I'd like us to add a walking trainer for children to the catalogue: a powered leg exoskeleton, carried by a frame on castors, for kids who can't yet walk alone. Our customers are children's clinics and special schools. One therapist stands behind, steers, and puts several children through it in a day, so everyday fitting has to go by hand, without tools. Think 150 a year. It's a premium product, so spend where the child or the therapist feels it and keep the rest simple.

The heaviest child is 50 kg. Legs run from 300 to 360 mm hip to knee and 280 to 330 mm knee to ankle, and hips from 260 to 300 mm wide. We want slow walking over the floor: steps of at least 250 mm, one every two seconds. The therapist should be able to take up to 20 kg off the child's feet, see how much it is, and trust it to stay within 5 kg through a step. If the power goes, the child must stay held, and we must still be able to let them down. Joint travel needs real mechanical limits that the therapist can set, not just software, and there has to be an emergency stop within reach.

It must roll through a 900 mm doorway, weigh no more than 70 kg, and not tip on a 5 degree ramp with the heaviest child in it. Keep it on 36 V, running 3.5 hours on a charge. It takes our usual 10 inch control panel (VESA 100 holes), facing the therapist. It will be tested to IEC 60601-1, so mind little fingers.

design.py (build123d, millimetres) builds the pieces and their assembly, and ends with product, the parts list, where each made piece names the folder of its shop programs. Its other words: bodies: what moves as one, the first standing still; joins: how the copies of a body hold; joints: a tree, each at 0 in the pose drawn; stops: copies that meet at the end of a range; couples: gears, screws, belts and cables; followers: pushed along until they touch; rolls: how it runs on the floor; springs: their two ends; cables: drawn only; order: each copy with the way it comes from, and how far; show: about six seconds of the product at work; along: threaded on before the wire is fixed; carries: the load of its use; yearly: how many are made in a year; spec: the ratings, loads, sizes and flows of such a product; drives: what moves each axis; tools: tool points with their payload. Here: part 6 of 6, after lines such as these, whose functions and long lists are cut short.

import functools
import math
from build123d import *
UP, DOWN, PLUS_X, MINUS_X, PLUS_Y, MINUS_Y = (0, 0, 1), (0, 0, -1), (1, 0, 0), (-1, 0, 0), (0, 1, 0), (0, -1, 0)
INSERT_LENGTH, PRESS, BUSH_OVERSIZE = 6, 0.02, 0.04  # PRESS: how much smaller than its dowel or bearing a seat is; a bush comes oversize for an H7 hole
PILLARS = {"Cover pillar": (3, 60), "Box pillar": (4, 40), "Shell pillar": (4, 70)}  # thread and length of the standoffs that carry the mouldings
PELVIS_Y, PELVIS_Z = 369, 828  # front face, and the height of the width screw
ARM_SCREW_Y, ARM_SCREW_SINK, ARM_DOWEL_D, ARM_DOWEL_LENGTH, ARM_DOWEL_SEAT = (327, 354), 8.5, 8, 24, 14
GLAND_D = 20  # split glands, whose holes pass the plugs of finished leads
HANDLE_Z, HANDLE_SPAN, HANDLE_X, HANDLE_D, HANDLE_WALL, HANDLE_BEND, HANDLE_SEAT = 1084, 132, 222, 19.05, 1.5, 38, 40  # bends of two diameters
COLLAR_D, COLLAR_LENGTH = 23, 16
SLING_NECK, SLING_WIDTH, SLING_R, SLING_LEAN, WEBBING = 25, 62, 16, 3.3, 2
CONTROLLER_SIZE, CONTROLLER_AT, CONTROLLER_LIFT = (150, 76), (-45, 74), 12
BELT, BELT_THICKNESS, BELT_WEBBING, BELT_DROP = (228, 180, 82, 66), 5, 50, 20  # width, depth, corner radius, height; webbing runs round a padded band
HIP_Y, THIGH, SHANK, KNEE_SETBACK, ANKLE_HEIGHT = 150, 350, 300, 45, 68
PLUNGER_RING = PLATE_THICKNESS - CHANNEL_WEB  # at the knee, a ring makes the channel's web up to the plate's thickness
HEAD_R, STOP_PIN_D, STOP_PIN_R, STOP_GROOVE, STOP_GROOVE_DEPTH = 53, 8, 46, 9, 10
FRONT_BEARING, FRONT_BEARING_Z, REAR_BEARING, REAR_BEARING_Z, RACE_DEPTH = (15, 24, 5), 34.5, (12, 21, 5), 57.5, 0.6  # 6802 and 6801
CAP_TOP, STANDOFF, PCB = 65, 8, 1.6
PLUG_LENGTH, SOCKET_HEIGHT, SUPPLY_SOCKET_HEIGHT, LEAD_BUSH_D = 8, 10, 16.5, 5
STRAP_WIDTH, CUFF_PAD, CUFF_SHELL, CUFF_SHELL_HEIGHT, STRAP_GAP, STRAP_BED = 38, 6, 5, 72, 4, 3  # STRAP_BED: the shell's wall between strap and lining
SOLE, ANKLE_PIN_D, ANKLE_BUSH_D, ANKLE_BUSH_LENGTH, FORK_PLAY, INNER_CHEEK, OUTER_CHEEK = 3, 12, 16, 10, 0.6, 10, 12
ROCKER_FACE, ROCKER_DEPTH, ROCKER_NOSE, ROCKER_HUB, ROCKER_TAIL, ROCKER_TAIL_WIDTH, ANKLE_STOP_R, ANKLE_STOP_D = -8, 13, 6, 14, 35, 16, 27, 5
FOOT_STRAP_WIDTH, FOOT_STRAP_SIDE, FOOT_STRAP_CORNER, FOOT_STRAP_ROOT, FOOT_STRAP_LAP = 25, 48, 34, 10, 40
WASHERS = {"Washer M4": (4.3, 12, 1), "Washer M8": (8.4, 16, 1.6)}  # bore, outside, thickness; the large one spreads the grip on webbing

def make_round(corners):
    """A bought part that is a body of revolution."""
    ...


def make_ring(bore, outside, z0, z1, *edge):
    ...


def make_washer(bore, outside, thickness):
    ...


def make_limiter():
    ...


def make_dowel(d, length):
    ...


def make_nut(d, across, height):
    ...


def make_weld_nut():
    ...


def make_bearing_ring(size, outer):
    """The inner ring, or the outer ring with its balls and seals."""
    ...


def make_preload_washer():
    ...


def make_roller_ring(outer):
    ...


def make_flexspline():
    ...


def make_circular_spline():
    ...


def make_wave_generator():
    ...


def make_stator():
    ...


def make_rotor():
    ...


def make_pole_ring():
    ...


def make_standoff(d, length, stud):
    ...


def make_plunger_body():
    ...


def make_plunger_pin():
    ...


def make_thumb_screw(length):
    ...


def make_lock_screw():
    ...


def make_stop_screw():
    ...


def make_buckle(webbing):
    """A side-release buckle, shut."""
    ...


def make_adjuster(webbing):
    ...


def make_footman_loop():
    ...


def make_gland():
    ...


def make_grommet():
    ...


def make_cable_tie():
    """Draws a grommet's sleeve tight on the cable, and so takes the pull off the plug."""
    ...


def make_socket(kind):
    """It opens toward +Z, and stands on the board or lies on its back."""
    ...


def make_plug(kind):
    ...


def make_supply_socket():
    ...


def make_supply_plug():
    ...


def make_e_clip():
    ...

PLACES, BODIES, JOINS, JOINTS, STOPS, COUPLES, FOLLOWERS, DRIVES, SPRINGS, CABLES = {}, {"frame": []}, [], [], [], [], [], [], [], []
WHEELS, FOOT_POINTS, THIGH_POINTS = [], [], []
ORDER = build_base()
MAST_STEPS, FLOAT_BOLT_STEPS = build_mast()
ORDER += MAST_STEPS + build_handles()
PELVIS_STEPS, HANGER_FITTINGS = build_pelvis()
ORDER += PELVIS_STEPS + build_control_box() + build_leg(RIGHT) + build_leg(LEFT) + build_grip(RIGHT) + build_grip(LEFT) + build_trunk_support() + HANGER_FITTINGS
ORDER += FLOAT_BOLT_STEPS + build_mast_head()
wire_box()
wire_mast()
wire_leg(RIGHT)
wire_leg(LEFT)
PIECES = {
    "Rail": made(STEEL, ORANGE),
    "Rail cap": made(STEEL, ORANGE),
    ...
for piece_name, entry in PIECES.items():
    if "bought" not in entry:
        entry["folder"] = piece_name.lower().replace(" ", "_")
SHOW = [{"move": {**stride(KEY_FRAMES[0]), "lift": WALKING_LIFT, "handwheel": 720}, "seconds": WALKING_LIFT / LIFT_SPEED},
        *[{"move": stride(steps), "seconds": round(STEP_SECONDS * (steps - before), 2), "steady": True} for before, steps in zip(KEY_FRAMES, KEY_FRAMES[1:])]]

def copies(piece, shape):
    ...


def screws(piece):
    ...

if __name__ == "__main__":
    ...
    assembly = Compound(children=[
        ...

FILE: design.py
        *copies("Socket cap", make_round([(4.85, 2.5), (7, 2.5), (7, 10.5, 1), (0, 10.5), (0, 9), (4.85, 9)])),  # Socket cap
        *copies("Cable gland", make_gland()),  # Cable gland
        *copies("Gland nut", make_nut(GLAND_D, 24, 5)),  # Gland nut
        *copies("Panel nut", make_nut(12, 15, 3)),  # Panel nut
        *copies("Grommet", make_grommet()),  # Grommet
        *copies("Trunk buckle", make_buckle(BELT_WEBBING)),  # Trunk buckle
        *copies("Cuff buckle", make_buckle(STRAP_WIDTH)),  # Cuff buckle
        *copies("Foot buckle", make_buckle(FOOT_STRAP_WIDTH)),  # Foot buckle
        *copies("Shoulder adjuster", make_adjuster(STRAP_WIDTH)),  # Shoulder adjuster
        *copies("Sling adjuster", make_adjuster(SLING_NECK)),  # Sling adjuster
        *copies("Motor stator", make_stator()),  # Motor stator
        *copies("Motor rotor", make_rotor()),  # Motor rotor
        *copies("Wave generator", make_wave_generator()),  # Wave generator
        *copies("Flexspline", make_flexspline()),  # Flexspline
        *copies("Circular spline", make_circular_spline()),  # Circular spline
        *copies("Crossed roller bearing outer ring", make_roller_ring(True)),  # Crossed roller bearing outer ring
        *copies("Front bearing outer ring", make_bearing_ring(FRONT_BEARING, True)),  # Front bearing outer ring
        *copies("Rear bearing outer ring", make_bearing_ring(REAR_BEARING, True)),  # Rear bearing outer ring
        *copies("Crossed roller bearing inner ring", make_roller_ring(False)),  # Crossed roller bearing inner ring
        *copies("Front bearing inner ring", make_bearing_ring(FRONT_BEARING, False)),  # Front bearing inner ring
        *copies("Rear bearing inner ring", make_bearing_ring(REAR_BEARING, False)),  # Rear bearing inner ring
        *copies("Bearing wave washer", make_preload_washer()),  # Bearing wave washer
        *copies("Rotor encoder ring", make_pole_ring()),  # Rotor encoder ring
        *copies("Output encoder magnet", make_ring(0, 6, 0, 2)),  # Output encoder magnet
        *copies("Driver standoff", make_standoff(3, STANDOFF, 8)),  # Driver standoff
        *copies("Cover pillar", make_standoff(*PILLARS["Cover pillar"], INSERT_LENGTH)),  # Cover pillar
        *copies("Box pillar", make_standoff(*PILLARS["Box pillar"], INSERT_LENGTH)),  # Box pillar

        *copies("Shell pillar", make_standoff(*PILLARS["Shell pillar"], INSERT_LENGTH)),  # Shell pillar
        *copies("Board standoff", make_ring(3, 4.2, 0, CONTROLLER_LIFT)),  # Board standoff
        *copies("Stop pin", make_dowel(STOP_PIN_D, 20)),  # Stop pin
        *copies("Stop screw", make_stop_screw()),  # Stop screw
        *copies("Hip arm dowel", make_dowel(ARM_DOWEL_D, ARM_DOWEL_LENGTH)),  # Hip arm dowel
        *copies("Ankle stop pin", make_dowel(ANKLE_STOP_D, 35)),  # Ankle stop pin
        *copies("Index plunger", make_plunger_body()),  # Index plunger
        *copies("Index plunger pin", make_plunger_pin()),  # Index plunger pin
        *copies("Plunger ring", make_ring(10.2, 15, -PLUNGER_RING, 0)),  # Plunger ring
        *copies("Cuff thumb screw", make_thumb_screw(30)),  # Cuff thumb screw
        *copies("Chest thumb screw", make_thumb_screw(16)),  # Chest thumb screw
        *copies("Ankle lock screw", make_lock_screw()),  # Ankle lock screw
        *copies("Ankle bush", make_ring(ANKLE_PIN_D + 0.05, ANKLE_BUSH_D + BUSH_OVERSIZE, 0, ANKLE_BUSH_LENGTH, 0.4)),  # Ankle bush
        *copies("Leg socket", make_socket("Leg")),  # Leg socket
        *copies("Leg plug", make_plug("Leg")),  # Leg plug
        *copies("Motor socket", make_socket("Motor")),  # Motor socket
        *copies("Motor plug", make_plug("Motor")),  # Motor plug
        *copies("Lift socket", make_socket("Lift")),  # Lift socket
        *copies("Lift plug", make_plug("Lift")),  # Lift plug
        *copies("Console lead socket", make_socket("Console lead")),  # Console lead socket
        *copies("Console lead plug", make_plug("Console lead")),  # Console lead plug
        *copies("Stop socket", make_socket("Stop")),  # Stop socket
        *copies("Stop plug", make_plug("Stop")),  # Stop plug
        *copies("Logic socket", make_socket("Logic")),  # Logic socket
        *copies("Logic plug", make_plug("Logic")),  # Logic plug
        *copies("Coil socket", make_socket("Coil")),  # Coil socket
        *copies("Coil plug", make_plug("Coil")),  # Coil plug
        *copies("Supply socket", make_supply_socket()),  # Supply socket
        *copies("Supply plug", make_supply_plug()),  # Supply plug
        *copies("Lead bush", make_round([(1.75, -7), (LEAD_BUSH_D / 2, -7), (LEAD_BUSH_D / 2, 0), (3.5, 0), (3.5, 1), (1.75, 1)])),  # Lead bush
        *copies("Ankle clip", make_e_clip()),  # Ankle clip
        *copies("Washer M4", make_washer(*WASHERS["Washer M4"])),  # Washer M4
        *copies("Washer M8", make_washer(*WASHERS["Washer M8"])),  # Washer M8
        *copies("Ear nut", make_nut(6, 10, 7)),  # Ear nut
        *copies("Console plate nut", make_nut(5, 8, 6)),  # Console plate nut
        *copies("Handle collar", make_ring(HANDLE_D + 0.15, COLLAR_D, 0, COLLAR_LENGTH, 0.5)),  # Handle collar
        *copies("Castor nut", make_weld_nut()),  # Castor nut
        *copies("Cable tie", make_cable_tie()),  # Cable tie
        *copies("Compression limiter", make_limiter()),  # Compression limiter
        *copies("Footman loop", make_footman_loop()),  # Footman loop
        *copies("Insert M3", make_ring(3, 4, -INSERT_LENGTH, 0)),  # Insert M3
        *copies("Insert M4", make_ring(4, 5, -INSERT_LENGTH, 0)),  # Insert M4
        *screws("Mast screw"),  # Mast screw
        *screws("Actuator screw"),  # Actuator screw
        *screws("Guide screw"),  # Guide screw
        *screws("Block screw"),  # Block screw
        *screws("Lug screw"),  # Lug screw
        *screws("Slot cover screw, thread lock"),  # Slot cover screw, thread lock
        *screws("Cover button screw"),  # Cover button screw
        *screws("Shell screw"),  # Shell screw
        *screws("Box screw"),  # Box screw
        *screws("Ear screw"),  # Ear screw
        *screws("Plate screw"),  # Plate screw
        *screws("Handle screw"),  # Handle screw
        *screws("Post bolt"),  # Post bolt
        *screws("End block screw"),  # End block screw
        *screws("Lead nut screw"),  # Lead nut screw
        *screws("Spacer screw"),  # Spacer screw
        *screws("Spine screw"),  # Spine screw
        *screws("Belt screw"),  # Belt screw
        *screws("Saddle screw, thread lock"),  # Saddle screw, thread lock
        *screws("Saddle guide screw, thread lock"),  # Saddle guide screw, thread lock
        *screws("Footman loop screw, thread lock"),  # Footman loop screw, thread lock
        *screws("Console plate screw"),  # Console plate screw
        *screws("Gib screw, thread lock"),  # Gib screw, thread lock
        *screws("Box hanger screw, thread lock"),  # Box hanger screw, thread lock
        *screws("Clamp screw"),  # Clamp screw
        *screws("Grip bolt"),  # Grip bolt
        *screws("Hip arm screw, thread lock"),  # Hip arm screw, thread lock
        *screws("Board screw"),  # Board screw
        *screws("Wave generator screw, thread lock"),  # Wave generator screw, thread lock
        *screws("Wave hub screw, thread lock"),  # Wave hub screw, thread lock
        *screws("Encoder set screw, thread lock"),  # Encoder set screw, thread lock
        *screws("Motor screw, thread lock"),  # Motor screw, thread lock
        *screws("Circular spline screw, thread lock"),  # Circular spline screw, thread lock
        *screws("Flexspline screw, thread lock"),  # Flexspline screw, thread lock
        *screws("Housing screw, thread lock"),  # Housing screw, thread lock
        *screws("Hub screw, thread lock"),  # Hub screw, thread lock
        *screws("Channel screw, thread lock"),  # Channel screw, thread lock
        *screws("Limit screw, thread lock"),  # Limit screw, thread lock
        *screws("Drive cover screw"),  # Drive cover screw
        *screws("Cuff rail screw, thread lock"),  # Cuff rail screw, thread lock
        *screws("Cuff stop screw, thread lock"),  # Cuff stop screw, thread lock
        *screws("Cuff arm screw"),  # Cuff arm screw
        *screws("Cuff screw, thread lock"),  # Cuff screw, thread lock
        *screws("Strap screw"),  # Strap screw
        *screws("Spring screw, thread lock"),  # Spring screw, thread lock
        *screws("Fork screw, thread lock"),  # Fork screw, thread lock
        *screws("Heel cup screw"),  # Heel cup screw
        *screws("Handwheel screw, thread lock"),  # Handwheel screw, thread lock
        *screws("Grip set screw, thread lock"),  # Grip set screw, thread lock
    ])

product = {
    "name": "Pediatric lower-limb rehabilitation exoskeleton on a castor frame",
    "yearly": 150,
    "pieces": PIECES,
    "bodies": BODIES,
    "joins": JOINS,
    "joints": JOINTS,
    "stops": STOPS,
    "couples": COUPLES,
    "followers": FOLLOWERS,
    "drives": DRIVES,
    # Of a wearer of 50 kg, each foot plate swings a shank and a foot, each thigh cuff its share of a thigh, and the lift carries all.
    "tools": [*[{**limb, "payload_kg": 3} for limb in FOOT_POINTS + THIGH_POINTS], {"on": "Spine plate-1", "at": [0, HIP_Y, PELVIS_Z], "payload_kg": 38}],
    "springs": SPRINGS,
    # Rails
    #   battery 36 V, 30 A at most: through the 25 A fuse to the contactor (4 mm2 wires, XT60 at the controller), and through the 3 A fuse to the main switch (0.75 mm2)
    #   drives 36 V, 17 A rated: behind the contactor; the controller board shares it out through a 15 A fuse to each leg, and through a 5 A fuse to the lift bridge
    #   logic 36 V, 1 A: behind the main switch; on the controller it becomes 12 V 1 A (contactor coil, console, gate driver) and 3.3 V 0.2 A
    #   precharge, 2 A for 0.05 s: from the logic rail through a switch and 20 ohms on the controller to the drives' rail, before the contactor closes
    #   charge 42 V, 4 A: from the capped charging socket through the 5 A fuse to the battery's own protection board (0.75 mm2)
    # Loads and inputs
    #   hip and knee motors, 4 A rated, 8 A peak, and their thermistors: each by five PTFE wires in one sleeve to its own driver board
    #   rotor and output encoders: chips under each driver board, over the magnet ring and the magnet
    #   driver boards: a leg cable (36 V on doubled pins, and CAN) from the controller to each hip, and from there to the knee
    #   lift motor, 1.7 A rated, 3.5 A peak, and its Hall encoder: the controller's H-bridge, by the lift cable (2 x 0.5 and 6 x 0.14 mm2)
    #   stop button: one contact lies in the contactor's coil circuit and cuts all drives, the other goes to the controller's input; by the stop cable
    #   charging socket's third pole, which the charger's plug ties to minus: an input of the controller, which then keeps the contactor open; by the logic plug
    #   contactor coil 12 V: a low-side switch on the controller, by the coil lead
    #   console 12 V and CAN: by the console cable
    "cables": CABLES,
    "rolls": {"along": list(MINUS_Y), "wheels": WHEELS},
    "order": ORDER,
    "show": SHOW,
    "carries": [{"on": ["Saddle pad-1"], "newtons": 500}, {"on": ["Eye-1", "Eye-2"], "newtons": 500}],  # a wearer of 50 kg on the saddle, or in the slings
    "spec": {"grams": 55000, "volts": 36, "watts": 90, "run_hours": 3.5},
}
